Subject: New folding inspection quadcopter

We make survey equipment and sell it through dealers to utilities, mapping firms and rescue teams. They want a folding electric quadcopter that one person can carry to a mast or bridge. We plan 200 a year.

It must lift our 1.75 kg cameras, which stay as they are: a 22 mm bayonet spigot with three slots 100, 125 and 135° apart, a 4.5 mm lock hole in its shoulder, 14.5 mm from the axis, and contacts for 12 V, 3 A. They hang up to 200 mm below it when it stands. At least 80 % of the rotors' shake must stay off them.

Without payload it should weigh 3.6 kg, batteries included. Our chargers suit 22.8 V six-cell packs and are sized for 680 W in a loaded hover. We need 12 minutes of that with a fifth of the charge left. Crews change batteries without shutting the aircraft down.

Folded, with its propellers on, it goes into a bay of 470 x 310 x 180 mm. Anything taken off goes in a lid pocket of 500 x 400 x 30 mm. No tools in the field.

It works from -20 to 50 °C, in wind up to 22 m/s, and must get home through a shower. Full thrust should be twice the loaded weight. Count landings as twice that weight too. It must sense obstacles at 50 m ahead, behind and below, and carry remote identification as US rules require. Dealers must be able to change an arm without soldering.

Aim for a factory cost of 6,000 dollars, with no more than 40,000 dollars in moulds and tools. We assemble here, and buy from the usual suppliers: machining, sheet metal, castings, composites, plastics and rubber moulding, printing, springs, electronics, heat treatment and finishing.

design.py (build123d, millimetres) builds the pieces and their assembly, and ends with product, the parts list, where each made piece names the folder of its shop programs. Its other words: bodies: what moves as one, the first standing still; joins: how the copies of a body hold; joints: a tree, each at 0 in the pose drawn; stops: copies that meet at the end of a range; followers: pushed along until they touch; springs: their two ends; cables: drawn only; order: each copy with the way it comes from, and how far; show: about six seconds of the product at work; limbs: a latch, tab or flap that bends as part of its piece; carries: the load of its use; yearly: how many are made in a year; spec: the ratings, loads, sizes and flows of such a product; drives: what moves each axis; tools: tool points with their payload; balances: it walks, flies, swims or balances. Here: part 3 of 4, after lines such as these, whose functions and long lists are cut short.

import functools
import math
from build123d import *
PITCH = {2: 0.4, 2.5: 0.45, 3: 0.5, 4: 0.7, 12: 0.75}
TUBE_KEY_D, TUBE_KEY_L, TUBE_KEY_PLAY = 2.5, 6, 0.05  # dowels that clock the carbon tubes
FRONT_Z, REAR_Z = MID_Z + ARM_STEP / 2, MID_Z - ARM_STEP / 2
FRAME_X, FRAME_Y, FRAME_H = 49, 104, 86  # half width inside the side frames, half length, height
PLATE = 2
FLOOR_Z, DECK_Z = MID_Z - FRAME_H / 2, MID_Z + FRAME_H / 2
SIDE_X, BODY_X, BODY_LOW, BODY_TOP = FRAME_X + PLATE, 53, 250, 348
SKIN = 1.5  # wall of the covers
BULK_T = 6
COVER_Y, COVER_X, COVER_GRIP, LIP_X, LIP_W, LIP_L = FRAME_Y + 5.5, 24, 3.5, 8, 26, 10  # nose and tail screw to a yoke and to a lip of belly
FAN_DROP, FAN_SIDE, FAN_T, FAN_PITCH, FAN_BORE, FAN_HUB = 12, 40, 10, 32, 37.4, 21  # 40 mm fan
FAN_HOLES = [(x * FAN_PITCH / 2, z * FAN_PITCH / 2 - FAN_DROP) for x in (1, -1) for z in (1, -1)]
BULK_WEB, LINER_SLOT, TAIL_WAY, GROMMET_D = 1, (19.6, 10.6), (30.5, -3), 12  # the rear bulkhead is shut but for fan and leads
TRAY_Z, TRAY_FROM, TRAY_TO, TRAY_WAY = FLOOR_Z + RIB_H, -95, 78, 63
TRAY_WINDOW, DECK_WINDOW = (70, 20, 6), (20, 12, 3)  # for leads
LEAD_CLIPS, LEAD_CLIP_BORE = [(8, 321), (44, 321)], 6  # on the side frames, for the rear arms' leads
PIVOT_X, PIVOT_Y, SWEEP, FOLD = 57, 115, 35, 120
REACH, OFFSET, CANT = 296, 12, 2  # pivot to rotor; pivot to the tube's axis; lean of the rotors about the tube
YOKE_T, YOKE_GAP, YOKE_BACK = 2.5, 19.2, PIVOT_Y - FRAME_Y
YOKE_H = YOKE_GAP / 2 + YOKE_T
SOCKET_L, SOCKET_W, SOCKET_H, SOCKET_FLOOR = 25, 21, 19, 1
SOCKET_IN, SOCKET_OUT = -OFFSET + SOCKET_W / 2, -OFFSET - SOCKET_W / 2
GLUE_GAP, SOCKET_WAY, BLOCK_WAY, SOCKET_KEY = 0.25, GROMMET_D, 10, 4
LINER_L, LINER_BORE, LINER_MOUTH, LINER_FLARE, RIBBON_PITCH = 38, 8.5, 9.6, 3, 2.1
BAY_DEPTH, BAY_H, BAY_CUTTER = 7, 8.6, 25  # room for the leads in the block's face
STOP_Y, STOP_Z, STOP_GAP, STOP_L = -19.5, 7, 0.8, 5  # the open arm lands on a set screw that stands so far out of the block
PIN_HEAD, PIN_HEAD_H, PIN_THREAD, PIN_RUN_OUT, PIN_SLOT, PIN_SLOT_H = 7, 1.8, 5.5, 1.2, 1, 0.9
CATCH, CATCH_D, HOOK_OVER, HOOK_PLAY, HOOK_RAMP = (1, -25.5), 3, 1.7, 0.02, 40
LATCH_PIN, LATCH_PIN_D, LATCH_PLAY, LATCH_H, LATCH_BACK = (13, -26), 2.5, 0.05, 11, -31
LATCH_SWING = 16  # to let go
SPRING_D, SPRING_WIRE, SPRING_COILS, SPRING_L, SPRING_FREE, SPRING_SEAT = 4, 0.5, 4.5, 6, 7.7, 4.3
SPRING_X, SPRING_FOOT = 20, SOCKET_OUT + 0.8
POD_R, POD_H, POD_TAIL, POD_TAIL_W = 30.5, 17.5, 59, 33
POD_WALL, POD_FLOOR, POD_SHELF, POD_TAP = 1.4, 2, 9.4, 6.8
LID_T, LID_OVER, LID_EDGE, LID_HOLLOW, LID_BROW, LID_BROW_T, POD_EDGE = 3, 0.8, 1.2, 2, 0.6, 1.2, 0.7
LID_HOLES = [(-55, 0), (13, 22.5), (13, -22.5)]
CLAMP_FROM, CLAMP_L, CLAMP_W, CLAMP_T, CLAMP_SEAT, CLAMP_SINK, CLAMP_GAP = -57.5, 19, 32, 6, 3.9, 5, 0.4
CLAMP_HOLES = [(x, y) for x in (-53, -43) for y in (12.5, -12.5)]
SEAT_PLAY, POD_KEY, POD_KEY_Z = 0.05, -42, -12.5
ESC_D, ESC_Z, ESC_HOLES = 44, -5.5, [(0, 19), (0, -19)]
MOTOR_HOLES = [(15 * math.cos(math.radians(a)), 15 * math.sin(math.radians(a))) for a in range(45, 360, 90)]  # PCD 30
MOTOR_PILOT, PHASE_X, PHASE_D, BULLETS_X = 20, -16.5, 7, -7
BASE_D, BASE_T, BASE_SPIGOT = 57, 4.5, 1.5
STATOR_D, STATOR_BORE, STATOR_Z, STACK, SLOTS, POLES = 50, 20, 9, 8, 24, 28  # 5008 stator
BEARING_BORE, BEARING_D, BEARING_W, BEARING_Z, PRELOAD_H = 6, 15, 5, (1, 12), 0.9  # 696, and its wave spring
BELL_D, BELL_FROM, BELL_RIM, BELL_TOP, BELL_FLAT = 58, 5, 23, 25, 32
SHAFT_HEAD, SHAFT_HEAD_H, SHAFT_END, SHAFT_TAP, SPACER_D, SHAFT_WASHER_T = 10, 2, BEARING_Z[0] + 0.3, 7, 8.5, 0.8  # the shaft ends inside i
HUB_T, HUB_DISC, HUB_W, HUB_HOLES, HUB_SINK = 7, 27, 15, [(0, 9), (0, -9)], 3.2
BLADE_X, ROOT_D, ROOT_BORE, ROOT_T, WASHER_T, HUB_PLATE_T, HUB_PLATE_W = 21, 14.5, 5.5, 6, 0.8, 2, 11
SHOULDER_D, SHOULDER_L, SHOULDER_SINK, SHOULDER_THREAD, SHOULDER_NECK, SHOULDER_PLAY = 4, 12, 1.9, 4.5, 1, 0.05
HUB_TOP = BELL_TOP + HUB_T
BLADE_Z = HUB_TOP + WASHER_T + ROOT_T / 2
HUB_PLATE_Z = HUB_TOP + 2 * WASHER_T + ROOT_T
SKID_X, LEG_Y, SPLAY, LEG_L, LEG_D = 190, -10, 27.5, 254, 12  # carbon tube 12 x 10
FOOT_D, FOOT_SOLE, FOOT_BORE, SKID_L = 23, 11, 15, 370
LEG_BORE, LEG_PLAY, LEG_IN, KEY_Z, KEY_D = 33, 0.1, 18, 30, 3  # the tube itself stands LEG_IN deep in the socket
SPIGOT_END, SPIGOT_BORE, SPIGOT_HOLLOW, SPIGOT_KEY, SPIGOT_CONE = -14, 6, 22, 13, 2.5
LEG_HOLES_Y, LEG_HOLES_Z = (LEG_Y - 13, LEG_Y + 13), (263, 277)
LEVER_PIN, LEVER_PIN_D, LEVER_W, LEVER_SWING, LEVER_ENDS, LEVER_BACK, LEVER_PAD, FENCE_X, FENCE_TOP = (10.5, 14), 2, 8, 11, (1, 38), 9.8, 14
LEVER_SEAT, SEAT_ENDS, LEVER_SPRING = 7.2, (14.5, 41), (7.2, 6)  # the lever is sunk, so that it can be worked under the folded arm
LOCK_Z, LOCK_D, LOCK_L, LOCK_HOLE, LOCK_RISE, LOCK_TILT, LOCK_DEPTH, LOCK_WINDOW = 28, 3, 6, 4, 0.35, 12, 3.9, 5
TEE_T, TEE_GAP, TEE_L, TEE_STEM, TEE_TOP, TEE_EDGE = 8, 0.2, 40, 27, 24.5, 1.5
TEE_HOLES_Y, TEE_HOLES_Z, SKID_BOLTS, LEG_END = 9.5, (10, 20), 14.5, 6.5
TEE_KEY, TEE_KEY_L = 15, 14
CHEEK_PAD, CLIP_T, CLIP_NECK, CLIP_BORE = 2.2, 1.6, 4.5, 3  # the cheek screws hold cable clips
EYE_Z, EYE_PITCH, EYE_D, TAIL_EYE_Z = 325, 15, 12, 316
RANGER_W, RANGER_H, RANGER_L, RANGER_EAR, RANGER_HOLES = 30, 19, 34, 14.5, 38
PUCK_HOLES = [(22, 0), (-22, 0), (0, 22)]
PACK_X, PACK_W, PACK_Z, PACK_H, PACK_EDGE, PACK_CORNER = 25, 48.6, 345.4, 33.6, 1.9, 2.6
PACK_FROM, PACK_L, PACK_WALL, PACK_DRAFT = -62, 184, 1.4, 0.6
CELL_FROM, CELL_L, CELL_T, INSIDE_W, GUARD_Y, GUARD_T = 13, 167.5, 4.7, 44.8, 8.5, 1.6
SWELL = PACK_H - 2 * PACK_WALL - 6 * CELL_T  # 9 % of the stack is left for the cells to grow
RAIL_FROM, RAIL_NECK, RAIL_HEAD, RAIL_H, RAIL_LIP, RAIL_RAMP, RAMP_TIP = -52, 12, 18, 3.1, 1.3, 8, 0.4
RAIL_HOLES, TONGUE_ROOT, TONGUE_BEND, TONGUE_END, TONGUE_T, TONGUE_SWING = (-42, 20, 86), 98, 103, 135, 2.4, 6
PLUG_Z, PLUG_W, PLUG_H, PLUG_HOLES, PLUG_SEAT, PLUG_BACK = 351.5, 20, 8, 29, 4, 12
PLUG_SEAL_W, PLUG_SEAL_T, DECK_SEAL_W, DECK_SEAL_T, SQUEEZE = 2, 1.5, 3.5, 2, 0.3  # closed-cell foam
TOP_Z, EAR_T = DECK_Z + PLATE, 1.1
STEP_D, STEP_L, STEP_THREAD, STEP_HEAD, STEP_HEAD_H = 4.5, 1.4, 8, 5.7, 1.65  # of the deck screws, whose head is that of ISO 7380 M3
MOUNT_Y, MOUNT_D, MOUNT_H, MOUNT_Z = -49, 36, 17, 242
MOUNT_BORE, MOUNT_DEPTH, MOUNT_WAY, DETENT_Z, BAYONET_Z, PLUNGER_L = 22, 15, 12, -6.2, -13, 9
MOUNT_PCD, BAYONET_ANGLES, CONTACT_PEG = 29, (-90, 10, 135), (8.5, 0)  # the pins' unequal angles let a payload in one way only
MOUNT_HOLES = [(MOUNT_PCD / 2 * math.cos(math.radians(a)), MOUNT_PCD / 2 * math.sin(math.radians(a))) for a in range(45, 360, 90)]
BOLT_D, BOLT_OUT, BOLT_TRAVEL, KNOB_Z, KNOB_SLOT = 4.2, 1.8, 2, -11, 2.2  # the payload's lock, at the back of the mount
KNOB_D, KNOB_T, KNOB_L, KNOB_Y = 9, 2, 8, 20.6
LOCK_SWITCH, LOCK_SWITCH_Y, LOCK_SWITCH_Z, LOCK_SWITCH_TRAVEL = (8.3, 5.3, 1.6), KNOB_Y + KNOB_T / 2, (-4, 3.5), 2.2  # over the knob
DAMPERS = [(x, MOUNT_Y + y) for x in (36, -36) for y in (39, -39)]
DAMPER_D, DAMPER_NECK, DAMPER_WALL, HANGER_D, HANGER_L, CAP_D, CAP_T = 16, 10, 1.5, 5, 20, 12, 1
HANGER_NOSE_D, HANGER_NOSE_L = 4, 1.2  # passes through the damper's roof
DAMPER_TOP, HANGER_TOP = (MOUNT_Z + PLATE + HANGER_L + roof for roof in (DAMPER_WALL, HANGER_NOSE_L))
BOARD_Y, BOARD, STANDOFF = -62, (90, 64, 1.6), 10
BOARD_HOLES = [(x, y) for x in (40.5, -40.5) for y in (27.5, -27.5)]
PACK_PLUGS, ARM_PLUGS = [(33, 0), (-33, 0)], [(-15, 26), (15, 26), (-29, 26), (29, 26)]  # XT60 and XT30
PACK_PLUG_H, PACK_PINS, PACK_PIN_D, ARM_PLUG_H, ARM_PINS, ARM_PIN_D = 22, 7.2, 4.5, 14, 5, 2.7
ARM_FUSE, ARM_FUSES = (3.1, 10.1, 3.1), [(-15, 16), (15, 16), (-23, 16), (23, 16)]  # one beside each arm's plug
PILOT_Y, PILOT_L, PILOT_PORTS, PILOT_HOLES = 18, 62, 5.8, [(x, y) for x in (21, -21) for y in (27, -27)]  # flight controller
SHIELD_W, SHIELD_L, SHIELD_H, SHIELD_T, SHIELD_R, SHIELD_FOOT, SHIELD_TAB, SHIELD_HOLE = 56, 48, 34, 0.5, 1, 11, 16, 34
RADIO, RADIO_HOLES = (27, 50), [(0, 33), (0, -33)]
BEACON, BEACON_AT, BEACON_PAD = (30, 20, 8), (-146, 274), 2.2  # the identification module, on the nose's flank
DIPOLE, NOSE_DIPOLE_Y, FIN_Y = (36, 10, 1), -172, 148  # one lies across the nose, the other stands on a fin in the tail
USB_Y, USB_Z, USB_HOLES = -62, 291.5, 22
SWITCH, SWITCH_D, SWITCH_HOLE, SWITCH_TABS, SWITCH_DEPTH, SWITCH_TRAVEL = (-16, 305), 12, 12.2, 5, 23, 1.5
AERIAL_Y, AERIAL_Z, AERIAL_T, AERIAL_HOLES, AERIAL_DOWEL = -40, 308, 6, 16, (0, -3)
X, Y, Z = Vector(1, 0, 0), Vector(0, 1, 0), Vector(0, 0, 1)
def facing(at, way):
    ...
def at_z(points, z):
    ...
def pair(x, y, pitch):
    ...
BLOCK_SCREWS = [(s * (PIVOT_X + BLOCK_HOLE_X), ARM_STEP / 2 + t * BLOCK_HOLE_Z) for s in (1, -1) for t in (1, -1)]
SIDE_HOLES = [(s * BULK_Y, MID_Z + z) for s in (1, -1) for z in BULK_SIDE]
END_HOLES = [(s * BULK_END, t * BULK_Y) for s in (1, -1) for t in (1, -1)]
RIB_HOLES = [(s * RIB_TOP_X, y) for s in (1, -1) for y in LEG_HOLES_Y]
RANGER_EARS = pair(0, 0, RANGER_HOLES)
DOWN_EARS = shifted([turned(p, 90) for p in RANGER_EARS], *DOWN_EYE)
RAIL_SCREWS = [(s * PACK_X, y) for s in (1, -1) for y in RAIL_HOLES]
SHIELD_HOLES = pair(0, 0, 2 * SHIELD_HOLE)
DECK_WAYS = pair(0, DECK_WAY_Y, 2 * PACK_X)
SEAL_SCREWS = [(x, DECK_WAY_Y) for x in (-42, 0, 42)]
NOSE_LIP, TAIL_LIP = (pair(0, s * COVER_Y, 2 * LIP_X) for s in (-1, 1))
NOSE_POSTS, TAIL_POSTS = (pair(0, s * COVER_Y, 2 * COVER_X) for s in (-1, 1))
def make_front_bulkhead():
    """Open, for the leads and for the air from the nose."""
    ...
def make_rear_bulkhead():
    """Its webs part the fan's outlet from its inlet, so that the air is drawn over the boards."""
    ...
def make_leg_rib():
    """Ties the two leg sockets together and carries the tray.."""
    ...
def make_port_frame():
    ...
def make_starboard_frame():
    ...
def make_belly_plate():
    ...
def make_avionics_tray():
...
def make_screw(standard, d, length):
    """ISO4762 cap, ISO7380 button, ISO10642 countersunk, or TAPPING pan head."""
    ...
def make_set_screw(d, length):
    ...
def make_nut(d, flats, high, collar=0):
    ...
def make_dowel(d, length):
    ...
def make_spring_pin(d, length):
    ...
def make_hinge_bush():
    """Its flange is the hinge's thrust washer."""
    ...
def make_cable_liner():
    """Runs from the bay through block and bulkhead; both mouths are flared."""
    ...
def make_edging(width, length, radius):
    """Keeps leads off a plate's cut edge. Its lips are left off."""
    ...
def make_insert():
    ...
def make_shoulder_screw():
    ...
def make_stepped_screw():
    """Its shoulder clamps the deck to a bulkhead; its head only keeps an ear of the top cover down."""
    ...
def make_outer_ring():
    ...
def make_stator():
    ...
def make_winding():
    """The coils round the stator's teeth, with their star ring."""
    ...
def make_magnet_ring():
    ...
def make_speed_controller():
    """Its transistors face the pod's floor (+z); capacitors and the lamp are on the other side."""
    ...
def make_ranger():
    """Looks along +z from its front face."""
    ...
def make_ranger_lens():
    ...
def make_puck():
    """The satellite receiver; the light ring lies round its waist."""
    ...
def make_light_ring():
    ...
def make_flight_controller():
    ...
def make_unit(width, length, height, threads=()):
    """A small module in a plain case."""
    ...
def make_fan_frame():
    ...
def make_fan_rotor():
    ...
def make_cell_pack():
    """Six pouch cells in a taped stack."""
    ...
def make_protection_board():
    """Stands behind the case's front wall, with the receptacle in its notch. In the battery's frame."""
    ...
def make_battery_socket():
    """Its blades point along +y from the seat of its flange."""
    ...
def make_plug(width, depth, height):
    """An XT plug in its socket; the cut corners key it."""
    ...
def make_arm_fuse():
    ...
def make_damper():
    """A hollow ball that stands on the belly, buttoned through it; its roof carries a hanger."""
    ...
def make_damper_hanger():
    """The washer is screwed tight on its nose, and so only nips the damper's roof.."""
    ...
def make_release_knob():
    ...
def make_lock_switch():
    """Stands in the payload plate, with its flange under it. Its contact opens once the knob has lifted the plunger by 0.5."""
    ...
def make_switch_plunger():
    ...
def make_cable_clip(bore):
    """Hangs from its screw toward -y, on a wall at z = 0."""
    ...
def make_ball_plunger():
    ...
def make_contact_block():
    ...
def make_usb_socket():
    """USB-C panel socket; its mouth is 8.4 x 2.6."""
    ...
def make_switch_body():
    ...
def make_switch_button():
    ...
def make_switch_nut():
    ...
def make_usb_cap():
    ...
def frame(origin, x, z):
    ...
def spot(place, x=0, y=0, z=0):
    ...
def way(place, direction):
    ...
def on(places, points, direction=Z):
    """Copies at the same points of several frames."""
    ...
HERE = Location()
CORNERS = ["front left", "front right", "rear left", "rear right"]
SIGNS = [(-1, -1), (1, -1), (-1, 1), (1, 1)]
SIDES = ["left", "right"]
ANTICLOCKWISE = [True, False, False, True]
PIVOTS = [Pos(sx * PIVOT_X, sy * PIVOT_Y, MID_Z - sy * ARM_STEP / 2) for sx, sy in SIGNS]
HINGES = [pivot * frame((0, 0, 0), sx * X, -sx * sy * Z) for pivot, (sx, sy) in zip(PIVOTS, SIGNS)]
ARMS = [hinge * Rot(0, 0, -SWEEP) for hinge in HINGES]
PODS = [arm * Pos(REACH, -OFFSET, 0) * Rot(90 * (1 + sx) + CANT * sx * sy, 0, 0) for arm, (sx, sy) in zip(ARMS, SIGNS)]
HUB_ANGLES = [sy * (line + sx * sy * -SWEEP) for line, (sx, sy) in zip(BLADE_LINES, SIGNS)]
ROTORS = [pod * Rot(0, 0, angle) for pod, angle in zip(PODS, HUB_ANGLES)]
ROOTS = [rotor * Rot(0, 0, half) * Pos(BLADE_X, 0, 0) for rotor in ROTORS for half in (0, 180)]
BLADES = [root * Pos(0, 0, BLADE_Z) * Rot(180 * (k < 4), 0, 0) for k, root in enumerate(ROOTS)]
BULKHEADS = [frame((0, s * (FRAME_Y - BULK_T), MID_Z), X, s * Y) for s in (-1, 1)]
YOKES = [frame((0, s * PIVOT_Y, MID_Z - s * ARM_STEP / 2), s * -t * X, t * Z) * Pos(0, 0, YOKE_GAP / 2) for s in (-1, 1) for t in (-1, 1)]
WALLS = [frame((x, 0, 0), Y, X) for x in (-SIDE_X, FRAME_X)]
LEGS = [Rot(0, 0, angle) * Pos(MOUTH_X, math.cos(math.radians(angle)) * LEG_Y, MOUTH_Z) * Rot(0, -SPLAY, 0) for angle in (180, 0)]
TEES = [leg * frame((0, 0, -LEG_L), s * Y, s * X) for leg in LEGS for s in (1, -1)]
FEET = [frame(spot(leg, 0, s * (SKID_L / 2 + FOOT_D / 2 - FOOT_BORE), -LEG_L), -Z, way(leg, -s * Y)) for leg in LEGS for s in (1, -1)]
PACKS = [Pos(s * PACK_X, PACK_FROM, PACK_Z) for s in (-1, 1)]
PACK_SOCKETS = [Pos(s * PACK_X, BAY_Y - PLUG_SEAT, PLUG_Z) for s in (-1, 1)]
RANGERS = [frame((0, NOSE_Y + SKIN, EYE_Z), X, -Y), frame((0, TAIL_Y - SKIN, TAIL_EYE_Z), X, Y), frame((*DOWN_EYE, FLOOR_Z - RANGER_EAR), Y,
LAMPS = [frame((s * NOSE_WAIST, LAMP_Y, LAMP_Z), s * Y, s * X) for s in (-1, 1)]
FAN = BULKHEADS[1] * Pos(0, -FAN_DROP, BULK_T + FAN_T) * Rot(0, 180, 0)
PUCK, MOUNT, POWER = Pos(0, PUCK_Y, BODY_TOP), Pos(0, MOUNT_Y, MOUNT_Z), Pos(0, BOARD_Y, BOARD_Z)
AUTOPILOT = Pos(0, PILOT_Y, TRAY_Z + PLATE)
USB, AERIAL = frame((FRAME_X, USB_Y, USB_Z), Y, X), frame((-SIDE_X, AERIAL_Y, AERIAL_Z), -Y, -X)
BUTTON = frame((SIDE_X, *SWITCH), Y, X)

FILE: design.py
ANTENNAS = [Pos(0, NOSE_DIPOLE_Y, BODY_LOW + SKIN), frame((0, FIN_Y, BODY_LOW + SKIN + 1 + DIPOLE[0] / 2), Z, -Y)]  # crossed: each is strongest in the other's null
IDENTIFIER = flank(*BEACON_AT) * Pos(0, 0, BEACON_PAD)
CLIPS = [frame((s * FRAME_X, y, z), s * Y, s * X) for s in (-1, 1) for y, z in LEAD_CLIPS]
TAIL_GROMMET = BULKHEADS[1] * Pos(*TAIL_WAY, BULK_T - BULK_WEB / 2 - 1)
CHEEKS = [cheek(s) for s in (-1, 1)]
PAYLOAD_LOCK, DETECTOR = MOUNT * Pos(0, MOUNT_PCD / 2, 0), MOUNT * Pos(0, LOCK_SWITCH_Y, 0)
BEARINGS = [(0, 0, z) for z in BEARING_Z]

if __name__ == "__main__":
    cap, button, sunk, tapping = (functools.partial(make_screw, s) for s in ("ISO4762", "ISO7380", "ISO10642", "TAPPING"))

    def each(places, piece):
        return [place * piece for place in places]

    assembly = Compound(children=[
        BULKHEADS[0] * make_front_bulkhead(),  # Front bulkhead-1
        BULKHEADS[1] * make_rear_bulkhead(),  # Rear bulkhead-1
        WALLS[0] * make_starboard_frame(),  # Starboard frame-1
        WALLS[1] * make_port_frame(),  # Port frame-1
        *each([frame((0, y + BULK_T / 2, FLOOR_Z), X, -Y) for y in LEG_HOLES_Y], make_leg_rib()),  # Leg rib
        Pos(0, 0, FLOOR_Z - PLATE) * make_belly_plate(),  # Belly plate-1
        Pos(0, 0, TRAY_Z) * make_avionics_tray(),  # Avionics tray-1
        Pos(0, 0, DECK_Z) * make_battery_deck(),  # Battery deck-1
        Pos(0, TRAY_WAY, TRAY_Z) * make_edging(*TRAY_WINDOW),  # Tray edging-1
        *each(on([HERE], at_z(DECK_WAYS, DECK_Z)), make_edging(*DECK_WINDOW)),  # Deck edging
        *each([facing((s * SIDE_X, y, z), s * X) for s in (-1, 1) for y, z in SIDE_HOLES], button(3, 8)),  # Side screw
        *each(on([HERE], at_z(RIB_HOLES + END_HOLES, FLOOR_Z - PLATE), -Z), button(3, 8)),  # Belly screw
        *each(on([HERE], at_z(RIB_HOLES, TRAY_Z + PLATE)), button(3, 8)),  # Tray screw
        *each(on([HERE], at_z(END_HOLES, TOP_Z)), make_stepped_screw()),  # Deck screw
        make_nose_cover(),  # Nose cover-1
        make_tail_cover(),  # Tail cover-1
        make_top_cover(),  # Top cover-1
        Pos(0, 0, TOP_Z) * make_deck_seal(),  # Deck seal-1
        *each(on([HERE], at_z(SEAL_SCREWS, DECK_Z), -Z), tapping(2.2, 6.5)),  # Seal screw
        *each(on([HERE], at_z(NOSE_LIP, FLOOR_Z), -Z) + on([HERE], at_z(TAIL_LIP, DECK_Z)), make_insert()),  # Cover insert
        *each(on([HERE], at_z(NOSE_LIP, FLOOR_Z - PLATE), -Z) + on([HERE], at_z(TAIL_LIP, TOP_Z)), button(2.5, 6)),  # Lip screw
        *each(on([HERE], at_z(NOSE_POSTS, FRONT_Z + YOKE_H + COVER_GRIP)) + on([HERE], at_z(TAIL_POSTS, REAR_Z - YOKE_H - COVER_GRIP), -Z), button(2.5, 6)),  # Cover screw
        *each(CHEEKS, button(2.5, 8)),  # Cheek screw
        *each([place * Pos(0, 0, -CHEEK_PAD) for place in CHEEKS], make_cable_clip(CLIP_BORE)),  # Cable clip
        *each(on(CHEEKS, [(0, 0, -CHEEK_PAD - CLIP_T)], -Z), make_nut(2.5, 5, 2, 0.75)),  # Cheek nut
        *each(CLIPS, make_cable_clip(LEAD_CLIP_BORE)),  # Lead clip
        *each(on(CLIPS, [(0, 0, PLATE)]), button(2.5, 8)),  # Clip screw
        *each(on(CLIPS, [(0, 0, -CLIP_T)], -Z), make_nut(2.5, 5, 2, 0.75)),  # Clip nut
        *each(LAMPS, make_side_lens()),  # Side lens
        *each([LAMPS[0] * Rot(0, 0, 180), LAMPS[1]], make_lamp_board()),  # Lamp board
        PUCK * make_puck(),  # Satellite receiver-1
        PUCK * make_light_ring(),  # Light ring-1
        *each(on([PUCK], at_z(PUCK_HOLES, -SKIN), -Z), button(2.5, 6)),  # Puck screw
        *each(RANGERS, make_ranger()),  # Laser ranger
        *each(on(RANGERS, [(EYE_PITCH / 2, 0, 0), (-EYE_PITCH / 2, 0, 0)]), make_ranger_lens()),  # Ranger lens
        *each(on(RANGERS[:2], at_z(RANGER_EARS, -RANGER_EAR - 2), -Z), tapping(2.2, 9.5)),  # Ranger screw
        *each(on([HERE], at_z(DOWN_EARS, FLOOR_Z - PLATE), -Z), cap(2, 6)),  # Ranger bolt
        *each(on([HERE], at_z(DOWN_EARS, FLOOR_Z + 2)), make_nut(2, 4, 1.6)),  # Ranger nut
        FAN * make_fan_frame(),  # Fan frame-1
        FAN * make_fan_rotor(),  # Fan rotor-1
        *each(on(BULKHEADS[1:], at_z(FAN_HOLES, BULK_T + FAN_T)), cap(3, 16)),  # Fan screw
        POWER * make_power_board(),  # Power board-1
        *each([POWER * Pos(x, y, BOARD[2]) * Rot(0, 0, -90) for x, y in PACK_PLUGS], make_plug(15.5, 8, PACK_PLUG_H)),  # Battery plug
        *each([POWER * Pos(x, y, BOARD[2]) * Rot(0, 0, 180) for x, y in ARM_PLUGS], make_plug(10.2, 5.2, ARM_PLUG_H)),  # Arm plug
        *each(on([POWER], at_z(ARM_FUSES, BOARD[2])), make_arm_fuse()),  # Arm fuse
        *each(on([POWER], at_z(BOARD_HOLES, -STANDOFF)), make_nut(3, 5.5, STANDOFF)),  # Standoff
        *each(on([POWER], at_z(BOARD_HOLES, -STANDOFF - PLATE), -Z) + on([POWER], at_z(BOARD_HOLES, BOARD[2])), button(3, 6)),  # Standoff screw
        AUTOPILOT * make_flight_controller(),  # Flight controller-1
        *each(on([AUTOPILOT], at_z(PILOT_HOLES, -PLATE), -Z), button(2.5, 6)),  # Controller screw
        AUTOPILOT * make_shield(),  # Shield-1
        *each(on([AUTOPILOT], at_z(SHIELD_HOLES, SHIELD_T)), button(3, 8)),  # Shield screw
        *each(on([AUTOPILOT], at_z(SHIELD_HOLES, -PLATE), -Z), make_nut(3, 5.5, 2.4, 1.6)),  # Shield nut
        Pos(*RADIO, FLOOR_Z) * make_unit(30, 79, 15, RADIO_HOLES),  # Air radio-1
        *each(on([Pos(*RADIO, FLOOR_Z)], at_z(RADIO_HOLES, -PLATE), -Z), button(2.5, 6)),  # Radio screw
        *each(ANTENNAS, make_unit(*DIPOLE)),  # Antenna
        IDENTIFIER * make_unit(*BEACON),  # Identification module-1
        USB * make_usb_socket(),  # USB socket-1
        USB * Pos(0, 0, PLATE) * make_usb_cap(),  # USB cap-1
        *each(on([USB], [(s * USB_HOLES / 2, 0, PLATE) for s in (1, -1)]), button(2.5, 6)),  # USB screw
        BUTTON * make_switch_body(),  # Power switch-1
        BUTTON * make_switch_button(),  # Power button-1
        BUTTON * make_switch_nut(),  # Switch nut-1
        AERIAL * make_antenna_mount(),  # Antenna mount-1
        AERIAL * Pos(*AERIAL_DOWEL, 0) * make_dowel(4, 12),  # Antenna dowel-1
        *each(on([AERIAL], [(s * AERIAL_HOLES / 2, 0, -PLATE) for s in (1, -1)], -Z), cap(2.5, 8)),  # Antenna mount screw
        MOUNT * make_payload_plate(),  # Payload plate-1
        MOUNT * make_payload_mount(),  # Payload mount-1
        *each(on([MOUNT], at_z(MOUNT_HOLES, PLATE)), button(3, 6)),  # Mount screw
        MOUNT * Pos(0, 0, MOUNT_DEPTH - MOUNT_H) * make_contact_block(),  # Payload contacts-1
        MOUNT * facing((0, -0.2 - MOUNT_BORE / 2 - PLUNGER_L, DETENT_Z), -Y) * make_ball_plunger(),  # Payload detent-1
        *each([MOUNT * facing(*pin) for pin in BAYONET_PINS], make_dowel(2.5, 10)),  # Bayonet pin
        PAYLOAD_LOCK * make_payload_lock(),  # Payload lock-1
        MOUNT * facing((0, KNOB_Y, KNOB_Z), Y) * make_release_knob(),  # Release knob-1
        DETECTOR * make_lock_switch(),  # Lock switch-1
        DETECTOR * make_switch_plunger(),  # Switch plunger-1
        *each(on([HERE], at_z(DAMPERS, FLOOR_Z)), make_damper()),  # Damper
        *each(on([HERE], at_z(DAMPERS, MOUNT_Z + PLATE)), make_damper_hanger()),  # Damper hanger
        *each(on([HERE], at_z(DAMPERS, HANGER_TOP)), sleeve(CAP_D, 3.2, CAP_T)),  # Damper washer
        *each(on([HERE], at_z(DAMPERS, MOUNT_Z), -Z) + on([HERE], at_z(DAMPERS, HANGER_TOP + CAP_T)), button(3, 8)),  # Damper screw
        *each([Pos(s * PACK_X, 0, TOP_Z) for s in (-1, 1)], make_battery_rail()),  # Battery rail
        *each(on([HERE], at_z(RAIL_SCREWS, TOP_Z + RAIL_H)), sunk(3, 10)),  # Rail screw
        *each(on([HERE], at_z(RAIL_SCREWS, DECK_Z), -Z), make_nut(3, 5.5, 2.4, 1.6)),  # Rail nut
        *each(PACK_SOCKETS, make_battery_socket()),  # Battery socket
        *each([socket * frame((0, -PLUG_SEAL_T * (1 - SQUEEZE), 0), X, Y) for socket in PACK_SOCKETS], make_socket_seal()),  # Socket seal
        *each(on(PACK_SOCKETS, [(s * PLUG_HOLES / 2, 2, 0) for s in (1, -1)], Y), tapping(2.2, 9.5)),  # Socket screw
        *each(PACKS, make_battery_case()),  # Battery case
        *each(PACKS, make_battery_base()),  # Battery base
        *each([pack * Pos(0, CELL_FROM, PACK_WALL) for pack in PACKS], make_cell_pack()),  # Cell pack
        *each(PACKS, make_protection_board()),  # Protection board
        *each(on(PACKS, at_z(pair(0, CELL_FROM + CELL_L / 2, INSIDE_W - 10), PACK_WALL + 6 * CELL_T)), make_unit(6, 160, SWELL)),  # Cell pad
        *each(YOKES, make_yoke_plate()),  # Yoke plate
        *each(HINGES, make_hinge_block()),  # Hinge block
        *each(on(ARMS, [(0, STOP_Y, STOP_Z)], X), make_set_screw(3, STOP_L)),  # Stop screw
        *each(on(YOKES, at_z(across_yoke(YOKE_SCREWS), YOKE_T)), sunk(3, 8)),  # Yoke screw
        *each(on(BULKHEADS, at_z(BLOCK_SCREWS, 0), -Z), cap(3, 12)),  # Block screw
        *each(on(ARMS, [(*CATCH, -12)]), make_dowel(CATCH_D, 24)),  # Catch pin
        *each(on(PIVOTS, [(0, 0, YOKE_H)]), make_hinge_pin()),  # Hinge pin
        *each(on(PIVOTS, [(0, 0, -YOKE_H)], -Z), make_nut(3, 5.5, 2.4, 1.6)),  # Hinge nut
        *each(ARMS, make_arm_socket()),  # Arm socket
        *each([arm * facing((0, 0, s * BUSH_Z), s * Z) for arm in ARMS for s in (-1, 1)], make_hinge_bush()),  # Hinge bush
        *each(on(ARMS, [(-BAY_DEPTH, -OFFSET, 0)], -X), make_cable_liner()),  # Cable liner
        *each(on(ARMS, [(0, -OFFSET, 0)], X) + [Pos(0, MOUNT_Y, FLOOR_Z - PLATE), MOUNT, TAIL_GROMMET], sleeve(GROMMET_D - 0.05, 10, 2)),  # Cable grommet
        *each(ARMS, make_arm_latch()),  # Arm latch
        *each(on(ARMS, [(*LATCH_PIN, -9)]), make_dowel(LATCH_PIN_D, 18)),  # Latch pin
        *each(on(ARMS, [(SPRING_X, SPRING_FOOT, 0)], -Y) + on(LEGS, [(LEVER_SPRING[0], 0, LEVER_SPRING[1])], X) + on([PAYLOAD_LOCK], [(0, 0, 0)], -Z), make_latch_spring()),  # Latch spring
        *each([arm * Pos(SOCKET_FLOOR, -OFFSET, 0) for arm in ARMS[:2]], make_front_arm_tube()),  # Front arm tube
        *each([arm * Pos(SOCKET_FLOOR, -OFFSET, 0) for arm in ARMS[2:]], make_rear_arm_tube()),  # Rear arm tube
        *each(on(ARMS, [(SOCKET_KEY, SOCKET_OUT, 0)], Y) + on(PODS, [(POD_KEY, 0, POD_KEY_Z)]) + on(LEGS, [(LEG_D / 2 - 0.2, 0, SPIGOT_KEY)], -X), make_dowel(TUBE_KEY_D, TUBE_KEY_L)),  # Tube key
        *each(PODS, make_pod()),  # Pod
        *each(on(PODS, [(0, 0, -POD_H)]), make_pod_lid()),  # Pod lid
        *each(on(PODS, at_z(LID_HOLES, -POD_H - LID_T), -Z), sunk(2.5, 8)),  # Lid screw
        *each(on(PODS, [(0, 0, 0.05 - POD_H)]), make_pod_lens()),  # Pod lens
        *each(PODS, make_tube_clamp()),  # Tube clamp
        *each(on(PODS, at_z(CLAMP_HOLES, CLAMP_SEAT)), cap(2.5, 10)),  # Clamp screw
        *each(on(PODS, [(0, 0, ESC_Z)]), make_speed_controller()),  # Speed controller
        *each(on(PODS, at_z(ESC_HOLES, ESC_Z - 1.6), -Z), cap(2, 6)),  # Speed controller screw
        *each(PODS, make_motor_base()),  # Motor base
        *each(on(PODS, at_z(MOTOR_HOLES, -POD_FLOOR), -Z), button(3, 6)),  # Motor screw
        *each(on(PODS, [(PHASE_X, 0, -POD_FLOOR)]), sleeve(PHASE_D - 0.05, PHASE_D - 0.8, POD_FLOOR + BASE_T)),  # Phase grommet
        *each(on(PODS, [(0, 0, STATOR_Z)]), make_stator()),  # Stator
        *each(on(PODS, [(0, 0, STATOR_Z)]), make_winding()),  # Winding
        *each(on(PODS, BEARINGS), make_outer_ring()),  # Bearing outer ring
        *each(on(PODS, BEARINGS), sleeve(8.9, BEARING_BORE, BEARING_W)),  # Bearing inner ring
        *each(on(PODS, [(0, 0, BEARING_Z[0] + BEARING_W)]), sleeve(14.7, 12.6, PRELOAD_H)),  # Bearing spring
        *each(ROTORS, make_motor_bell()),  # Motor bell
        *each(on(ROTORS, [(0, 0, STATOR_Z)]), make_magnet_ring()),  # Magnet ring
        *each(ROTORS, make_motor_shaft()),  # Motor shaft
        *each(on(ROTORS, [(0, 0, STATOR_Z + STACK)]), make_motor_spacer()),  # Motor spacer
        *each(on(ROTORS, [(0, 0, BEARING_Z[0] + BEARING_W)]), make_bearing_spacer()),  # Bearing spacer
        *each(on(ROTORS, BEARINGS[:1], -Z), sleeve(9, 3.2, SHAFT_WASHER_T)),  # Shaft washer
        *each(on(ROTORS, [(0, 0, BEARING_Z[0] - SHAFT_WASHER_T)], -Z), button(3, 6)),  # Shaft screw
        *each(on(ROTORS, [(0, 0, BELL_TOP)]), make_propeller_hub()),  # Propeller hub
        *each(on(ROTORS, at_z(HUB_HOLES, HUB_TOP - HUB_SINK)), cap(3, 8)),  # Hub screw
        *each([blade for k, blade in enumerate(BLADES) if ANTICLOCKWISE[k // 2]], make_blade_ccw()),  # Anticlockwise blade
        *each([blade for k, blade in enumerate(BLADES) if not ANTICLOCKWISE[k // 2]], make_blade_cw()),  # Clockwise blade
        *each(on(BLADES, [(0, 0, -ROOT_T / 2)]), sleeve(ROOT_BORE, SHOULDER_D + 0.04, ROOT_T)),  # Blade bush
        *each(on(ROOTS, [(0, 0, HUB_TOP), (0, 0, HUB_PLATE_Z - WASHER_T)]), sleeve(9, 4.3, WASHER_T)),  # Blade washer
        *each(on(ROTORS, [(0, 0, HUB_PLATE_Z)]), make_hub_plate()),  # Hub plate
        *each(on(ROOTS, [(0, 0, HUB_PLATE_Z + HUB_PLATE_T)]), sleeve(9, 4.3, 0.5)),  # Wave spring
        *each(on(ROOTS, [(0, 0, HUB_TOP - SHOULDER_SINK)]), make_shoulder_screw()),  # Blade screw
        *each(LEGS, make_leg_socket()),  # Leg socket

        *each(on(LEGS, leg_flange_holes(), -WALL_WAY), cap(3, 12)),  # Leg screw
        *each(on(LEGS, [(0, -8, KEY_Z)], Y), make_dowel(KEY_D, 16)),  # Key pin
        *each(LEGS, make_leg_lever()),  # Leg lever
        *each(on(LEGS, [(LEVER_PIN[0], 8, LEVER_PIN[1])], Y), make_spring_pin(LEVER_PIN_D, 16)),  # Lever pin
        *each(on(LEGS, [(LEVER_BACK, 0, LOCK_Z)], -X), make_dowel(LOCK_D, LOCK_L)),  # Lock pin
        *each(LEGS, make_leg_spigot()),  # Leg spigot
        *each(LEGS, make_leg_tube()),  # Leg tube
        *each(TEES[::2], make_skid_tube()),  # Skid tube
        *each(TEES, make_tee_half()),  # Tee half
        *each(on(TEES, [(TEE_HOLES_Y, y, TEE_T) for y in TEE_HOLES_Z]), cap(2.5, 14)),  # Tee screw
        *each(on(TEES[::2], [(0, TEE_KEY, -TEE_KEY_L / 2)]), make_dowel(TUBE_KEY_D, TEE_KEY_L)),  # Tee key
        *each(on(TEES, [(SKID_BOLTS, 0, TEE_T)]), cap(2.5, 20)),  # Skid bolt
        *each(on(TEES, [(SKID_BOLTS, 0, -TEE_T)], -Z), make_nut(2.5, 5, 2, 0.75)),  # Skid nut
        *each(FEET, make_foot()),  # Foot
    ])


# ================================================================ The product
def made(material, finish, folder=None, **more):
    return {"folder": folder, "material": material, "finish": finish, **more}


def bought(name, finish, material, grams, **more):
    return {"bought": name, "finish": finish, "material": material, "grams": grams, **more}


def thread(d, start, end, male=False):
    return {"male": male, "d": d, "pitch": PITCH[d], "from": start, "to": end}


def sockets(points, d, z0, z1):
    return [thread(d, (x, y, z0), (x, y, z1)) for x, y in points]


AL, AL_HARD = "aluminium 6061-T6", "aluminium 7075-T6"
CARBON = "phenolic laminate"
BRIGHT, BLACK, NYLON, WEAVE = "aluminium", "black anodised", "#1c1d1f plastic", "#2b2b2d plastic"
STANDARD = {
    "ISO7380 M3x8": ["Side screw", "Belly screw", "Tray screw", "Shield screw", "Damper screw"], "ISO7380 M2.5x8": ["Cheek screw", "Clip screw"], "ISO4026 M3x5": ["Stop screw"],
    "ISO7380 M3x6": ["Standoff screw", "Mount screw", "Motor screw", "Shaft screw"], "ISO7380 M2.5x6": ["Cover screw", "Lip screw", "Puck screw", "Controller screw", "Radio screw", "USB screw"],
    "ISO4762 M2x6": ["Speed controller screw", "Ranger bolt"], "ISO4762 M2.5x8": ["Antenna mount screw"], "ISO4762 M2.5x10": ["Clamp screw"], "ISO4762 M2.5x14": ["Tee screw"], "ISO4762 M2.5x20": ["Skid bolt"],
    "ISO4762 M3x8": ["Hub screw"], "ISO4762 M3x12": ["Block screw", "Leg screw"], "ISO4762 M3x16": ["Fan screw"], "ISO10642 M3x8": ["Yoke screw"], "ISO10642 M3x10": ["Rail screw"], "ISO10642 M2.5x8": ["Lid screw"],
    "TAPPING 2.2x6.5": ["Seal screw"], "TAPPING 2.2x9.5": ["Ranger screw", "Socket screw"], "INSERT M2.5x4": ["Cover insert"], "ISO4032 M2": ["Ranger nut"], "ISO10511 M2.5": ["Skid nut", "Cheek nut", "Clip nut"], "ISO10511 M3": ["Hinge nut", "Shield nut", "Rail nut"],
    "ISO2338 2.5x6": ["Tube key"], "ISO2338 2.5x10": ["Bayonet pin"], "ISO2338 2.5x14": ["Tee key"], "ISO2338 3x6": ["Lock pin"], "ISO2338 3x16": ["Key pin"], "ISO2338 4x12": ["Antenna dowel"],
    "NYLON M4": ["Blade washer"], "BEARING 696": ["Bearing outer ring", "Bearing inner ring"]}
BLACK_SCREWS = ["Cover screw", "Cheek screw", "Clip screw", "Lip screw", "Side screw", "Belly screw", "Damper screw", "Radio screw", "USB screw", "Ranger bolt", "Lid screw", "Hub screw", "Blade washer"]
STATOR = "wound stator 5008 for a brushless outrunner motor, 24 slots, 340 KV, 26 V 30 A"
RECEIVER, RANGER, FAN_UNIT = "RTK satellite receiver with compass and light ring, CAN, 5 V 1 W", "laser range sensor 50 m, 5 V 0.6 W", "fan 40 x 40 x 10 with brushless motor, 5 V 0.9 W"
PUSH_BUTTON, DETECTOR_UNIT = "panel push button 12 mm, latching, flush, 2 A", "sealed detector switch 8.3 x 5.3, normally closed, travel 2.2, 12 V 0.1 A"
PIECES = {
    "Front bulkhead": made(AL, BRIGHT), "Leg rib": made(AL, BRIGHT),
    **{name: made(CARBON, WEAVE) for name in ("Starboard frame", "Port frame", "Belly plate", "Avionics tray", "Battery deck", "Payload plate")},
    **{name: made("PA12", NYLON) for name in ("Nose cover", "Tail cover", "Top cover", "Battery rail", "Battery base")}, "Battery case": made("PC-ABS V0", NYLON),
    "Side lens": made("resin", "#8c8b85 plastic"), "Pod lens": made("resin", "#8c8b85 plastic"),
    "Power board": made("FR4", "green plastic"), "Lamp board": made("FR4", "white plastic"), "Shield": made("aluminium 5052-H32", BRIGHT),
    "Antenna mount": made(AL, BLACK), "Payload mount": made(AL, BLACK), "Payload lock": made("stainless steel 303", "stainless steel"),
    "Yoke plate": made(AL_HARD, BRIGHT), "Hinge block": made(AL, BRIGHT), "Arm socket": made(AL_HARD, BRIGHT), "Arm latch": made(AL_HARD, BRIGHT),
    "Hinge pin": made("stainless steel 420", "stainless steel"), "Latch spring": made("stainless steel 304", "stainless steel"),
    "Pod": made(AL, BLACK), "Pod lid": made(AL, BLACK), "Tube clamp": made(AL, BRIGHT),
    "Motor base": made(AL, BLACK), "Motor bell": made(AL, BLACK), "Motor shaft": made("stainless steel 303", "stainless steel"), "Motor spacer": made("brass C360", "brass"), "Bearing spacer": made("brass C360", "brass"),
    "Propeller hub": made(AL_HARD, BLACK), "Hub plate": made(AL, BLACK),
    "Anticlockwise blade": made("PA6-GF30", "#38393b plastic"), "Clockwise blade": made("PA6-GF30", "#38393b plastic"),
    "Leg socket": made(AL, BRIGHT), "Leg lever": made(AL, BRIGHT), "Leg spigot": made(AL_HARD, BRIGHT), "Tee half": made(AL, BRIGHT), "Foot": made("rubber EPDM", "black rubber"),
    "Rear bulkhead": made(AL, BRIGHT), "Deck seal": made("foam", "black foam"), "Socket seal": made("foam", "black foam"),  # closed-cell EPDM
    **{name: {"bought": size, **({"finish": "blackened steel"} if name in BLACK_SCREWS else {})} for size, names in STANDARD.items() for name in names},
    "Front arm tube": bought(f"carbon fibre tube 16 x 14 x {ARM_TUBE_L}, ends slotted", WEAVE, "carbon fibre epoxy", 19),
    "Rear arm tube": bought(f"carbon fibre tube 16 x 14 x {ARM_TUBE_L}, ends slotted, tip notched", WEAVE, "carbon fibre epoxy", 19),
    "Leg tube": bought(f"carbon fibre tube 12 x 10 x {LEG_TUBE_L}, cross-drilled", WEAVE, "carbon fibre epoxy", 14),
    "Skid tube": bought(f"carbon fibre tube 12 x 10 x {SKID_L}, cross-drilled", WEAVE, "carbon fibre epoxy", 20),
    "Hinge bush": bought("flanged composite bush 4 x 5.5 x 6, flange 9", "tin-plated steel", "mild steel strip with sintered bronze and PTFE lining", 0.7),
    "Blade bush": bought("wrapped composite bush 4 x 5.5 x 6", "tin-plated steel", "mild steel strip with sintered bronze and PTFE lining", 0.5),
    "Bearing spring": bought("wave spring washer for bearing 696, 14.7 x 12.6 x 0.2, free height 1.6, 20 N at 0.9", "blackened steel", "spring steel", 0.07),
    "Catch pin": bought("hardened dowel pin 3 m6 x 24, stainless, ISO 8734", "stainless steel", "hardened stainless steel, 52 HRC", 1.33),
    "Latch pin": bought("hardened dowel pin 2.5 m6 x 18, stainless, ISO 8734", "stainless steel", "hardened stainless steel, 52 HRC", 0.69),
    "Lever pin": bought("stainless slotted spring pin ISO 8752 2 x 16", "stainless steel", "stainless spring steel", 0.24),
    "Shaft washer": bought("large washer ISO7093 M3, 9 x 0.8", "zinc steel", "steel", 0.35),
    "Power switch": bought(PUSH_BUTTON, "stainless steel", "stainless steel 304", 5, threads=[thread(SWITCH_D, (0, 0, 0), (0, 0, -12), True)]),
    "Power button": bought(PUSH_BUTTON, "stainless steel", "stainless steel 304", 0.8),
    "Switch nut": bought(PUSH_BUTTON, "nickel", "nickel brass", 1.1, threads=[thread(SWITCH_D, (0, 0, -PLATE), (0, 0, -PLATE - 3))]),
    "Blade screw": bought("low-head shoulder screw 4 x 12, M3", "blackened steel", "alloy steel 12.9", 2.1, threads=[thread(3, (0, 0, -SHOULDER_NECK), (0, 0, -SHOULDER_THREAD), True)]),
    "Deck screw": bought(f"button-head shoulder screw {STEP_D} x {STEP_L}, M3 x {STEP_THREAD}", "blackened steel", "alloy steel 10.9", 0.8, threads=[thread(3, (0, 0, 0), (0, 0, -STEP_THREAD), True)]),
    "Stator": bought(STATOR, "dark grey steel", "silicon steel", 50), "Winding": bought(STATOR, "copper", "copper", 26),
    "Magnet ring": bought("rotor ring 56 x 53 x 8 with 28 magnets N42SH, for a 5008 stator", "steel", "steel and NdFeB", 24.5),
    "Speed controller": bought("sensorless speed controller, 6S to 8S, 34 V 40 A, round coated board with navigation LED", "green plastic", "FR4", 22),
    "Satellite receiver": bought(RECEIVER, "#4a4c4e plastic", "PC", 52, threads=sockets(PUCK_HOLES, 2.5, 0, 6)), "Light ring": bought(RECEIVER, "#35f07a plastic", "PC", 8),
    "Laser ranger": bought(RANGER, NYLON, "aluminium", 18), "Ranger lens": bought(RANGER, "#23425a glass", "glass", 0.7),
    "Fan frame": bought(FAN_UNIT, "black plastic", "pbt, glass-filled", 9.9), "Fan rotor": bought(FAN_UNIT, "dark grey plastic", "pbt, glass-filled", 6.8),
    "Flight controller": bought("flight controller cube on its carrier, three inertial units, 5 V 3 W", "#2a62b8 plastic", "aluminium", 70, threads=sockets(PILOT_HOLES, 2.5, 0, 6)),
    "Air radio": bought("2.4 GHz video and control radio, 12 V 4 W", BLACK, "aluminium", 68, threads=sockets(RADIO_HOLES, 2.5, 0, 6)),
    "Antenna": bought("adhesive 2.4 GHz dipole antenna", "black plastic", "FR4", 1),
    "Identification module": bought("remote identification module, 5 V 0.3 W", "grey plastic", "ABS", 10),
    "USB socket": bought("USB-C panel socket", "black plastic", "PVC", 5, threads=sockets([(USB_HOLES / 2, 0), (-USB_HOLES / 2, 0)], 2.5, 0, -6)),
    "USB cap": bought("USB-C dust cap with pull tab", "black rubber", "silicone", 0.8),
    # Each plug and its socket are drawn as one piece, of which only the socket is soldered to the board
    "Battery plug": bought("XT60 plug and socket, 60 A", "yellow plastic", "PA6", 7), "Arm plug": bought("XT30 plug and socket, 30 A", "yellow plastic", "PA6", 2),
    "Arm fuse": bought("surface-mount fuse 40 A, 60 V DC, 10.1 x 3.1 x 3.1", "white plastic", "ceramic", 0.3),
    "Standoff": bought("aluminium hexagon spacer M3 x 10, tapped through", "aluminium", "aluminium", 0.56, threads=[thread(3, (0, 0, 0), (0, 0, 5)), thread(3, (0, 0, 10), (0, 0, 5))]),
    "Payload contacts": bought("spring contact block, 12 pins, 3 A", "black plastic", "PBT", 3),
    "Payload detent": bought("ball plunger M4 x 9, slot, heavy spring, 8.5 to 14 N", "stainless steel", "stainless steel", 0.7, threads=[thread(4, (0, 0, 0), (0, 0, -PLUNGER_L), True)]),
    "Release knob": bought("knurled thumb screw DIN 653 M2 x 8", "blackened steel", "steel", 1.15, threads=[thread(2, (0, 0, -1.5), (0, 0, -KNOB_L), True)]),
    "Lock switch": bought(DETECTOR_UNIT, "black plastic", "PBT", 0.5), "Switch plunger": bought(DETECTOR_UNIT, "grey plastic", "acetal", 0.02),
    # at 5.8 Hz in pitch and 5.4 in roll, and leans 1.2 deg at 20 deg of tilt, where the hangers are free to 5.4. The washers cannot pass the belly if a ball tears
    "Damper": bought("hollow gimbal damping ball 16 x 11.5 for a 10 hole, hard, 6 N/mm", "black rubber", "silicone", 1.2),
    "Damper hanger": bought("aluminium round spacer M3 x 20, threaded, outside 5, with spigot 4 x 1.2", BLACK, "aluminium", 0.77,
                            threads=[thread(3, (0, 0, 0), (0, 0, 8)), thread(3, (0, 0, HANGER_L + HANGER_NOSE_L), (0, 0, HANGER_L + HANGER_NOSE_L - 8))]),
    "Damper washer": bought("penny washer M3, 12 x 1", "zinc steel", "steel", 0.8),
    "Battery socket": bought("blind-mate blade battery connector, 60 A, with signal blades, panel mount", "black plastic", "PBT", 7),
    "Cell pack": bought("lithium polymer cell pack 6S, 22.8 V 4350 mAh, with thermistor", "silver plastic", "lithium polymer", 490),
    "Cell pad": bought("soft adhesive foam strip 6 x 160 x 3", "black foam", "foam", 0.15),
    "Cable liner": bought(f"nylon tube 10 x 8.5 x {LINER_L}, mouths flared", "black plastic", "PA6", 0.85), "Cable grommet": bought("nylon cable grommet 12 x 10 x 2", "black plastic", "PA6", 0.1),
    "Tray edging": bought("nylon grommet edging for 2 mm plate, 170 long", "black plastic", "PA6", 0.4), "Deck edging": bought("nylon grommet edging for 2 mm plate, 59 long", "black plastic", "PA6", 0.15),
    "Phase grommet": bought("nylon cable grommet 7 x 6.2 x 6.5", "black plastic", "PA6", 0.1), "Cable clip": bought("nylon P-clip 3 mm, 6 wide, M2.5", "black plastic", "PA6", 0.15),
    "Lead clip": bought("nylon P-clip 6 mm, 6 wide, M2.5", "black plastic", "PA6", 0.2),
    "Wave spring": bought("curved spring washer 4.3 x 9 x 0.25, free height 0.9, 30 N at 0.5", "blackened steel", "spring steel", 0.1),
    "Protection board": bought("6S battery protection board 60 A with fuse, balancer, CAN gauge, soft-start switch and floating blade receptacle", "green plastic", "FR4", 20),
}
for name, piece in PIECES.items():
    if "folder" in piece:
        piece["folder"] = name.lower().replace(" ", "_")
PIECES["Hinge pin"]["threads"] = [thread(3, (0, 0, -2 * YOKE_H), (0, 0, -2 * YOKE_H - PIN_THREAD), True)]


def copies(k, *names):
    """The copies that belong to the k-th unit (from 0): a name, or (name, how many each unit has)."""
    pairs = [(name, 1) if isinstance(name, str) else name for name in names]
    return [f"{name}-{k * count + j + 1}" for name, count in pairs for j in range(count)]


def one(name, k=0):
    return f"{name}-{k + 1}"


def blade(j):
    return one("Anticlockwise blade" if ANTICLOCKWISE[j // 2] else "Clockwise blade", j // 4 * 2 + j % 2)


def arm_tube_of(k):
    return one(("Front arm tube", "Rear arm tube")[k // 2], k % 2)


def blade_joint(j):
    return f"{CORNERS[j // 2]} blade {j % 2 + 1}"


def hinge(name, carrier, body, place, point, axis, **more):
    return {"name": name, "type": "hinge", "on": carrier, "moves": body, "at": spot(place, *point), "axis": way(place, axis), **more}


def put(names, direction=None, travel=0, place=HERE):
    names = [names] if isinstance(names, str) else names
    return {"put": names, **({"from": [round(v, 6) for v in way(place, direction)], "travel": travel} if travel else {})}


def group(name, *steps):
    return {"group": name, "steps": list(steps)}


BLADE_RANGES = [(-152, 127), (-127, 152), (-152, 105), (-105, 152)]  # a blade swings until it meets the hub or its fellow


STOWED = [(90, 94, -92), (50, 122, -62)]  # front, rear: the hub's angle to its arm, and the swing of each blade


def stowed(k):
    """Both blades along the arm. The front arms fold first: the rear blade tips lie outside theirs, 12 beyond the pods."""
    hub, first, second = (SIGNS[k][0] * angle for angle in STOWED[k // 2])
    return {f"{CORNERS[k]} rotor": round((hub - HUB_ANGLES[k] + 180) % 360 - 180), blade_joint(2 * k): first, blade_joint(2 * k + 1): second}


BODIES, JOINS, JOINTS, STOPS, SPRINGS, DRIVES, LIMBS = {"frame": []}, [], [], [], [], [], []
for k, corner in enumerate(CORNERS):
    arm, rotor, latch, fold = (f"{corner} {word}" for word in ("arm", "rotor", "latch", "fold"))
    BODIES[arm] = copies(k, "Arm socket", ("Hinge bush", 2), "Latch pin", "Latch spring", "Pod", "Pod lid", ("Lid screw", 3), "Pod lens", "Tube clamp", ("Clamp screw", 4), "Speed controller",
                         ("Speed controller screw", 2), "Motor base", ("Motor screw", 4), "Stator", "Winding", ("Bearing outer ring", 2), "Bearing spring", "Cable grommet", "Phase grommet")
    BODIES[arm] += [arm_tube_of(k), one("Tube key", k), one("Tube key", 4 + k)]
    BODIES[latch] = copies(k, "Arm latch")
    BODIES[rotor] = copies(k, "Motor bell", "Magnet ring", "Motor shaft", "Motor spacer", "Bearing spacer", "Shaft washer", "Shaft screw", ("Bearing inner ring", 2), "Propeller hub", ("Hub screw", 2), ("Blade washer", 4), "Hub plate",
                           ("Wave spring", 2), ("Blade screw", 2))
    JOINS += [[arm_tube_of(k), one(other, k), how] for other, how in (("Arm socket", "glue"), ("Pod", "clamp"), ("Tube clamp", "clamp"))]
    JOINS += [[one(a, k), one(b, k), how] for a, b, how in (("Latch pin", "Arm socket", "press"), ("Pod lens", "Pod", "glue"),
                                                           ("Stator", "Motor base", "glue"), ("Magnet ring", "Motor bell", "glue"), ("Motor shaft", "Motor bell", "press"),
                                                           ("Cable liner", "Hinge block", "glue"), ("Cable grommet", "Arm socket", "glue"), ("Phase grommet", "Pod", "glue"))]
    # Bushes come oversize and are drawn as fitted
    JOINS += [[bush, one("Arm socket", k), "press"] for bush in copies(k, ("Hinge bush", 2))]
    JOINS += [[ring, one("Motor base", k), "glue"] for ring in copies(k, ("Bearing outer ring", 2))]
    JOINS += [[one("Tube key", k), one("Arm socket", k), "press"], [one("Tube key", 4 + k), one("Pod", k), "press"]]
    JOINS += [[one("Catch pin", k), plate, "press"] for plate in copies(k // 2, ("Yoke plate", 2))]
    # The latch holds the arm open. Folded, it stays by the friction that the lock nut sets on the bushes' flanges, which is not listed
    JOINTS += [hinge(fold, "frame", arm, ARMS[k], (0, 0, 0), Z, range=[0, FOLD], after={latch: LATCH_SWING, **stowed(k)}, holds_by=copies(k, "Arm latch", "Catch pin")),
               hinge(latch, arm, latch, ARMS[k], (*LATCH_PIN, 0), Z, range=[0, LATCH_SWING]),
               hinge(rotor, arm, rotor, PODS[k], (0, 0, STATOR_Z), Z)]
    STOPS += [{"joint": fold, "at": at, "between": copies(k, "Arm socket", other)} for at, other in ((0, "Stop screw"), (FOLD, "Hinge block"))]
    STOPS += [{"joint": latch, "at": at, "between": copies(k, "Arm latch", "Arm socket")} for at in (0, LATCH_SWING)]
    SPRINGS.append({"copy": one("Latch spring", k), "from": [arm, spot(ARMS[k], SPRING_X, SPRING_FOOT)], "to": [latch, spot(ARMS[k], SPRING_X, SPRING_FOOT - SPRING_L)]})
    # 340 rpm/V gives 0.028 N m an ampere: 16 A for good, 27 A at the peak. The drive reaches 7,000 rpm; in still air the propeller takes the peak torque at 5,600 rpm
    DRIVES.append({"joint": rotor, "by": copies(k, "Stator", "Magnet ring"), "rated": 0.45, "peak": 0.75, "speed": 42000, "brake": False})
    for j in (2 * k, 2 * k + 1):
        BODIES[blade_joint(j)] = [blade(j), one("Blade bush", j)]
        JOINS.append([one("Blade bush", j), blade(j), "press"])
        JOINTS.append(hinge(blade_joint(j), rotor, blade_joint(j), ROOTS[j], (0, 0, BLADE_Z), Z, range=BLADE_RANGES[k], holds_by=[one("Blade washer", 2 * j + 1), blade(j)]))
for k, side in enumerate(SIDES):
    leg, lever, pack, tongue = (f"{side} {word}" for word in ("leg", "leg lever", "battery", "battery latch"))
    BODIES[leg] = copies(k, "Leg spigot", "Leg tube", "Skid tube", ("Tee half", 2), ("Tee screw", 4), "Tee key", ("Skid bolt", 2), ("Skid nut", 2), ("Foot", 2)) + [one("Tube key", 8 + k)]
    BODIES[lever] = copies(k, "Leg lever", "Lock pin")
    BODIES[pack] = copies(k, "Battery case", "Battery base", "Cell pack", ("Cell pad", 2), "Protection board")
    JOINS += [[one(a, k), one(b, k), how] for a, b, how in (("Leg spigot", "Leg tube", "glue"), ("Key pin", "Leg socket", "press"), ("Lever pin", "Leg socket", "press"), ("Lock pin", "Leg lever", "press"),
                                                           ("Battery base", "Battery case", "glue"), ("Cell pack", "Battery base", "glue"), ("Protection board", "Battery base", "glue"))]
    JOINS += [[pad, one("Cell pack", k), "glue"] for pad in copies(k, ("Cell pad", 2))]
    JOINS += [[one(tube, k), half, "clamp"] for tube in ("Leg tube", "Skid tube") for half in copies(k, ("Tee half", 2))]
    JOINS += [[foot, one("Skid tube", k), "glue"] for foot in copies(k, ("Foot", 2))]
    JOINS += [[one("Side lens", k), "Nose cover-1", "glue"], [one("Lamp board", k), "Nose cover-1", "glue"]]  # silicone, which peels off for a repair
    JOINS += [[one("Tube key", 8 + k), one("Leg spigot", k), "press"], [one("Battery plug", k), "Power board-1", "solder"]]
    JOINTS += [hinge(lever, "frame", lever, LEGS[k], (LEVER_PIN[0], 0, LEVER_PIN[1]), Y, range=[0, LEVER_SWING]),
               {"name": leg, "type": "slide", "on": "frame", "moves": leg, "at": spot(LEGS[k]), "axis": way(LEGS[k], -Z), "range": [0, LEG_BORE + 5], "comes_out": True, "lifted": True,
                "after": {lever: LEVER_SWING}, "holds_by": copies(k, "Lock pin", "Leg spigot")},
               {"name": pack, "type": "slide", "on": "frame", "moves": pack, "at": spot(PACKS[k]), "axis": Y, "range": [0, PACK_L], "comes_out": True,
                "after": {tongue: TONGUE_SWING}, "holds_by": copies(k, "Battery rail", "Battery base")}]
    STOPS += [{"joint": lever, "at": at, "between": copies(k, "Leg lever", "Leg socket")} for at in (0, LEVER_SWING)]
    STOPS += [{"joint": leg, "at": 0, "between": copies(k, "Leg spigot", "Leg socket")}, {"joint": pack, "at": 0, "between": [one("Battery base", k), "Top cover-1"]}]
    SPRINGS.append({"copy": one("Latch spring", 4 + k), "from": ["frame", spot(LEGS[k], LEVER_SPRING[0], 0, LEVER_SPRING[1])], "to": [lever, spot(LEGS[k], LEVER_SPRING[0] + SPRING_L, 0, LEVER_SPRING[1])]})
    LIMBS.append({"name": tongue, "of": one("Battery rail", k), "box": [[-RAIL_HEAD, TONGUE_BEND, 0], [RAIL_HEAD, TONGUE_END + 1, 2 * RAIL_H]],
                  "at": [(2 * k - 1) * PACK_X, TONGUE_BEND, TOP_Z + RAIL_H - TONGUE_T / 2], "axis": -X, "range": [0, TONGUE_SWING]})
BODIES["payload lock"] = ["Payload lock-1", "Release knob-1"]
JOINTS.append({"name": "payload lock", "type": "slide", "on": "frame", "moves": "payload lock", "at": spot(PAYLOAD_LOCK, z=KNOB_Z), "axis": Z, "range": [0, BOLT_TRAVEL]})
STOPS += [{"joint": "payload lock", "at": at, "between": ["Release knob-1", "Payload mount-1"]} for at in (0, BOLT_TRAVEL)]
SPRINGS.append({"copy": "Latch spring-7", "from": ["frame", spot(PAYLOAD_LOCK)], "to": ["payload lock", spot(PAYLOAD_LOCK, z=-SPRING_L)]})
BODIES["lock switch"] = ["Switch plunger-1"]
JOINTS.append({"name": "lock switch", "type": "slide", "on": "frame", "moves": "lock switch", "at": spot(DETECTOR, z=LOCK_SWITCH_Z[0]), "axis": Z, "range": [0, LOCK_SWITCH_TRAVEL]})
FOLLOWERS = [{"joint": "lock switch", "between": ["Switch plunger-1", "Release knob-1"], "toward": -1}]
JOINS += [["Lock switch-1", "Payload plate-1", "glue"], ["Cable grommet-7", "Rear bulkhead-1", "glue"]]
JOINS += [[pin, "Payload mount-1", "press"] for pin in copies(0, ("Bayonet pin", 3))]
JOINS += [[damper, "Belly plate-1", "snap"] for damper in copies(0, ("Damper", 4))]
BODIES["fan"], BODIES["USB cap"], BODIES["power button"] = ["Fan rotor-1"], ["USB cap-1"], ["Power button-1"]
JOINTS.append({"name": "power button", "type": "slide", "on": "frame", "moves": "power button", "at": spot(BUTTON), "axis": -X, "range": [0, SWITCH_TRAVEL]})
JOINTS.append({"name": "USB cap", "type": "slide", "on": "frame", "moves": "USB cap", "at": spot(USB), "axis": X, "range": [0, 10], "loose": True})
JOINTS.append(hinge("fan", "frame", "fan", FAN, (0, 0, 0), Z))
DRIVES.append({"joint": "fan", "by": ["Fan frame-1", "Fan rotor-1"], "rated": 0.001, "peak": 0.002, "speed": 36000, "brake": False})
JOINS += [[insert, cover, "press"] for k, cover in enumerate(("Nose cover-1", "Tail cover-1")) for insert in copies(k, ("Cover insert", 2))]  # melted in hot
JOINS += [[plug, "Power board-1", "solder"] for plug in copies(0, ("Arm plug", 4), ("Arm fuse", 4))]
JOINS += [["Antenna-1", "Nose cover-1", "glue"], ["Antenna-2", "Tail cover-1", "glue"], ["Identification module-1", "Nose cover-1", "glue"]]  # adhesive tape
JOINS += [["Antenna dowel-1", "Antenna mount-1", "press"], ["Payload contacts-1", "Payload mount-1", "glue"], ["Cable grommet-5", "Belly plate-1", "glue"], ["Cable grommet-6", "Payload plate-1", "glue"],
          ["Tray edging-1", "Avionics tray-1", "glue"], *([edging, "Battery deck-1", "glue"] for edging in copies(0, ("Deck edging", 2)))]
# Every screw in metal without a lock nut takes medium thread locker; only those of detent, knob, arm stops, motors and propellers are listed, as glue
LOCKED = [(("Stop screw", 1), "Hinge block"), (("Shaft screw", 1), "Motor shaft"), (("Motor screw", 4), "Motor base"), (("Hub screw", 2), "Motor bell"), (("Blade screw", 2), "Propeller hub")]
JOINS += [["Payload detent-1", "Payload mount-1", "glue"], ["Release knob-1", "Payload lock-1", "glue"], *([screw, one(seat, k), "glue"] for k in range(4) for screws, seat in LOCKED for screw in copies(k, screws))]


# ---- Order of assembly
def arm_steps(k):
    pod, arm, name = PODS[k], ARMS[k], CORNERS[k]
    of = functools.partial(copies, k)
    low, high = (copies(2 * k + j, "Bearing outer ring", "Bearing inner ring") for j in (0, 1))
    return [
        group(f"{name} bell", put(of("Motor bell")), put(of("Motor shaft"), Z, 30, pod), put(of("Magnet ring"), -Z, 20, pod)),
        group(f"{name} motor", put(of("Motor base")), put(of("Bearing spring"), -Z, 12, pod), put(low, -Z, 12, pod), put(of("Bearing spacer"), Z, 14, pod), put(high, Z, 10, pod), put(of("Stator", "Winding"), Z, 16, pod), put(of("Motor spacer"), Z, 8, pod),
              put(f"@{name} bell", Z, 30, pod), put(of("Shaft washer"), -Z, 8, pod), put(of("Shaft screw"), -Z, 12, pod)),
        group(f"{name} pod", put(of("Pod")), put(one("Tube key", 4 + k), -Z, 14, pod), put(f"@{name} motor", Z, 15, pod), put(of(("Motor screw", 4), "Phase grommet"), -Z, 25, pod), put(of("Speed controller"), -Z, 20, pod),
              put(of(("Speed controller screw", 2)), -Z, 20, pod), put(of("Pod lens"), -Z, 12, pod), put(of("Pod lid"), -Z, 8, pod), put(of(("Lid screw", 3)), -Z, 12, pod)),
        group(f"{name} arm", put(of("Arm socket")), put(one("Hinge bush", 2 * k), -Z, 10, arm), put(one("Hinge bush", 2 * k + 1), Z, 10, arm), put(of("Cable grommet"), X, 30, arm),
              put(of("Tube key"), -Y, 10, arm), put(arm_tube_of(k), X, 30, arm), put(f"@{name} pod", X, 30, arm), put(of("Tube clamp"), Z, 12, pod), put(of(("Clamp screw", 4)), Z, 14, pod))]


def hang_arm(k):
    arm, of = ARMS[k], functools.partial(copies, k)
    return [put(of("Cable liner"), X, LINER_L + 25, arm), put(of("Stop screw"), X, 10, arm), put(f"@{CORNERS[k]} arm", X, 30, arm), put(of("Hinge pin"), Z, 34), put(of("Hinge nut"), -Z, 8), put(of("Latch spring"), -Y, 10, arm),
            {"put": of("Arm latch"), "turn": {"at": spot(arm, *LATCH_PIN), "axis": way(arm, Z), "angle": LATCH_SWING}, "path": [way(arm, move) for move in (-3 * Y, 10 * X, -12 * Y)]}, put(of("Latch pin"), -SIGNS[k][1] * Z, 24)]


def propeller_steps(k):
    pod, of = PODS[k], functools.partial(copies, k)
    washers, both = of(("Blade washer", 4)), (2 * k, 2 * k + 1)
    stack = [of("Propeller hub"), of(("Hub screw", 2)), washers[::2], *(f"@{blade_joint(j)}" for j in both), washers[1::2], of("Hub plate"), of(("Wave spring", 2)), of(("Blade screw", 2))]
    return [*(group(blade_joint(j), put(blade(j)), put(one("Blade bush", j), Z, 10, pod)) for j in both), *(put(layer, Z, 22, pod) for layer in stack)]
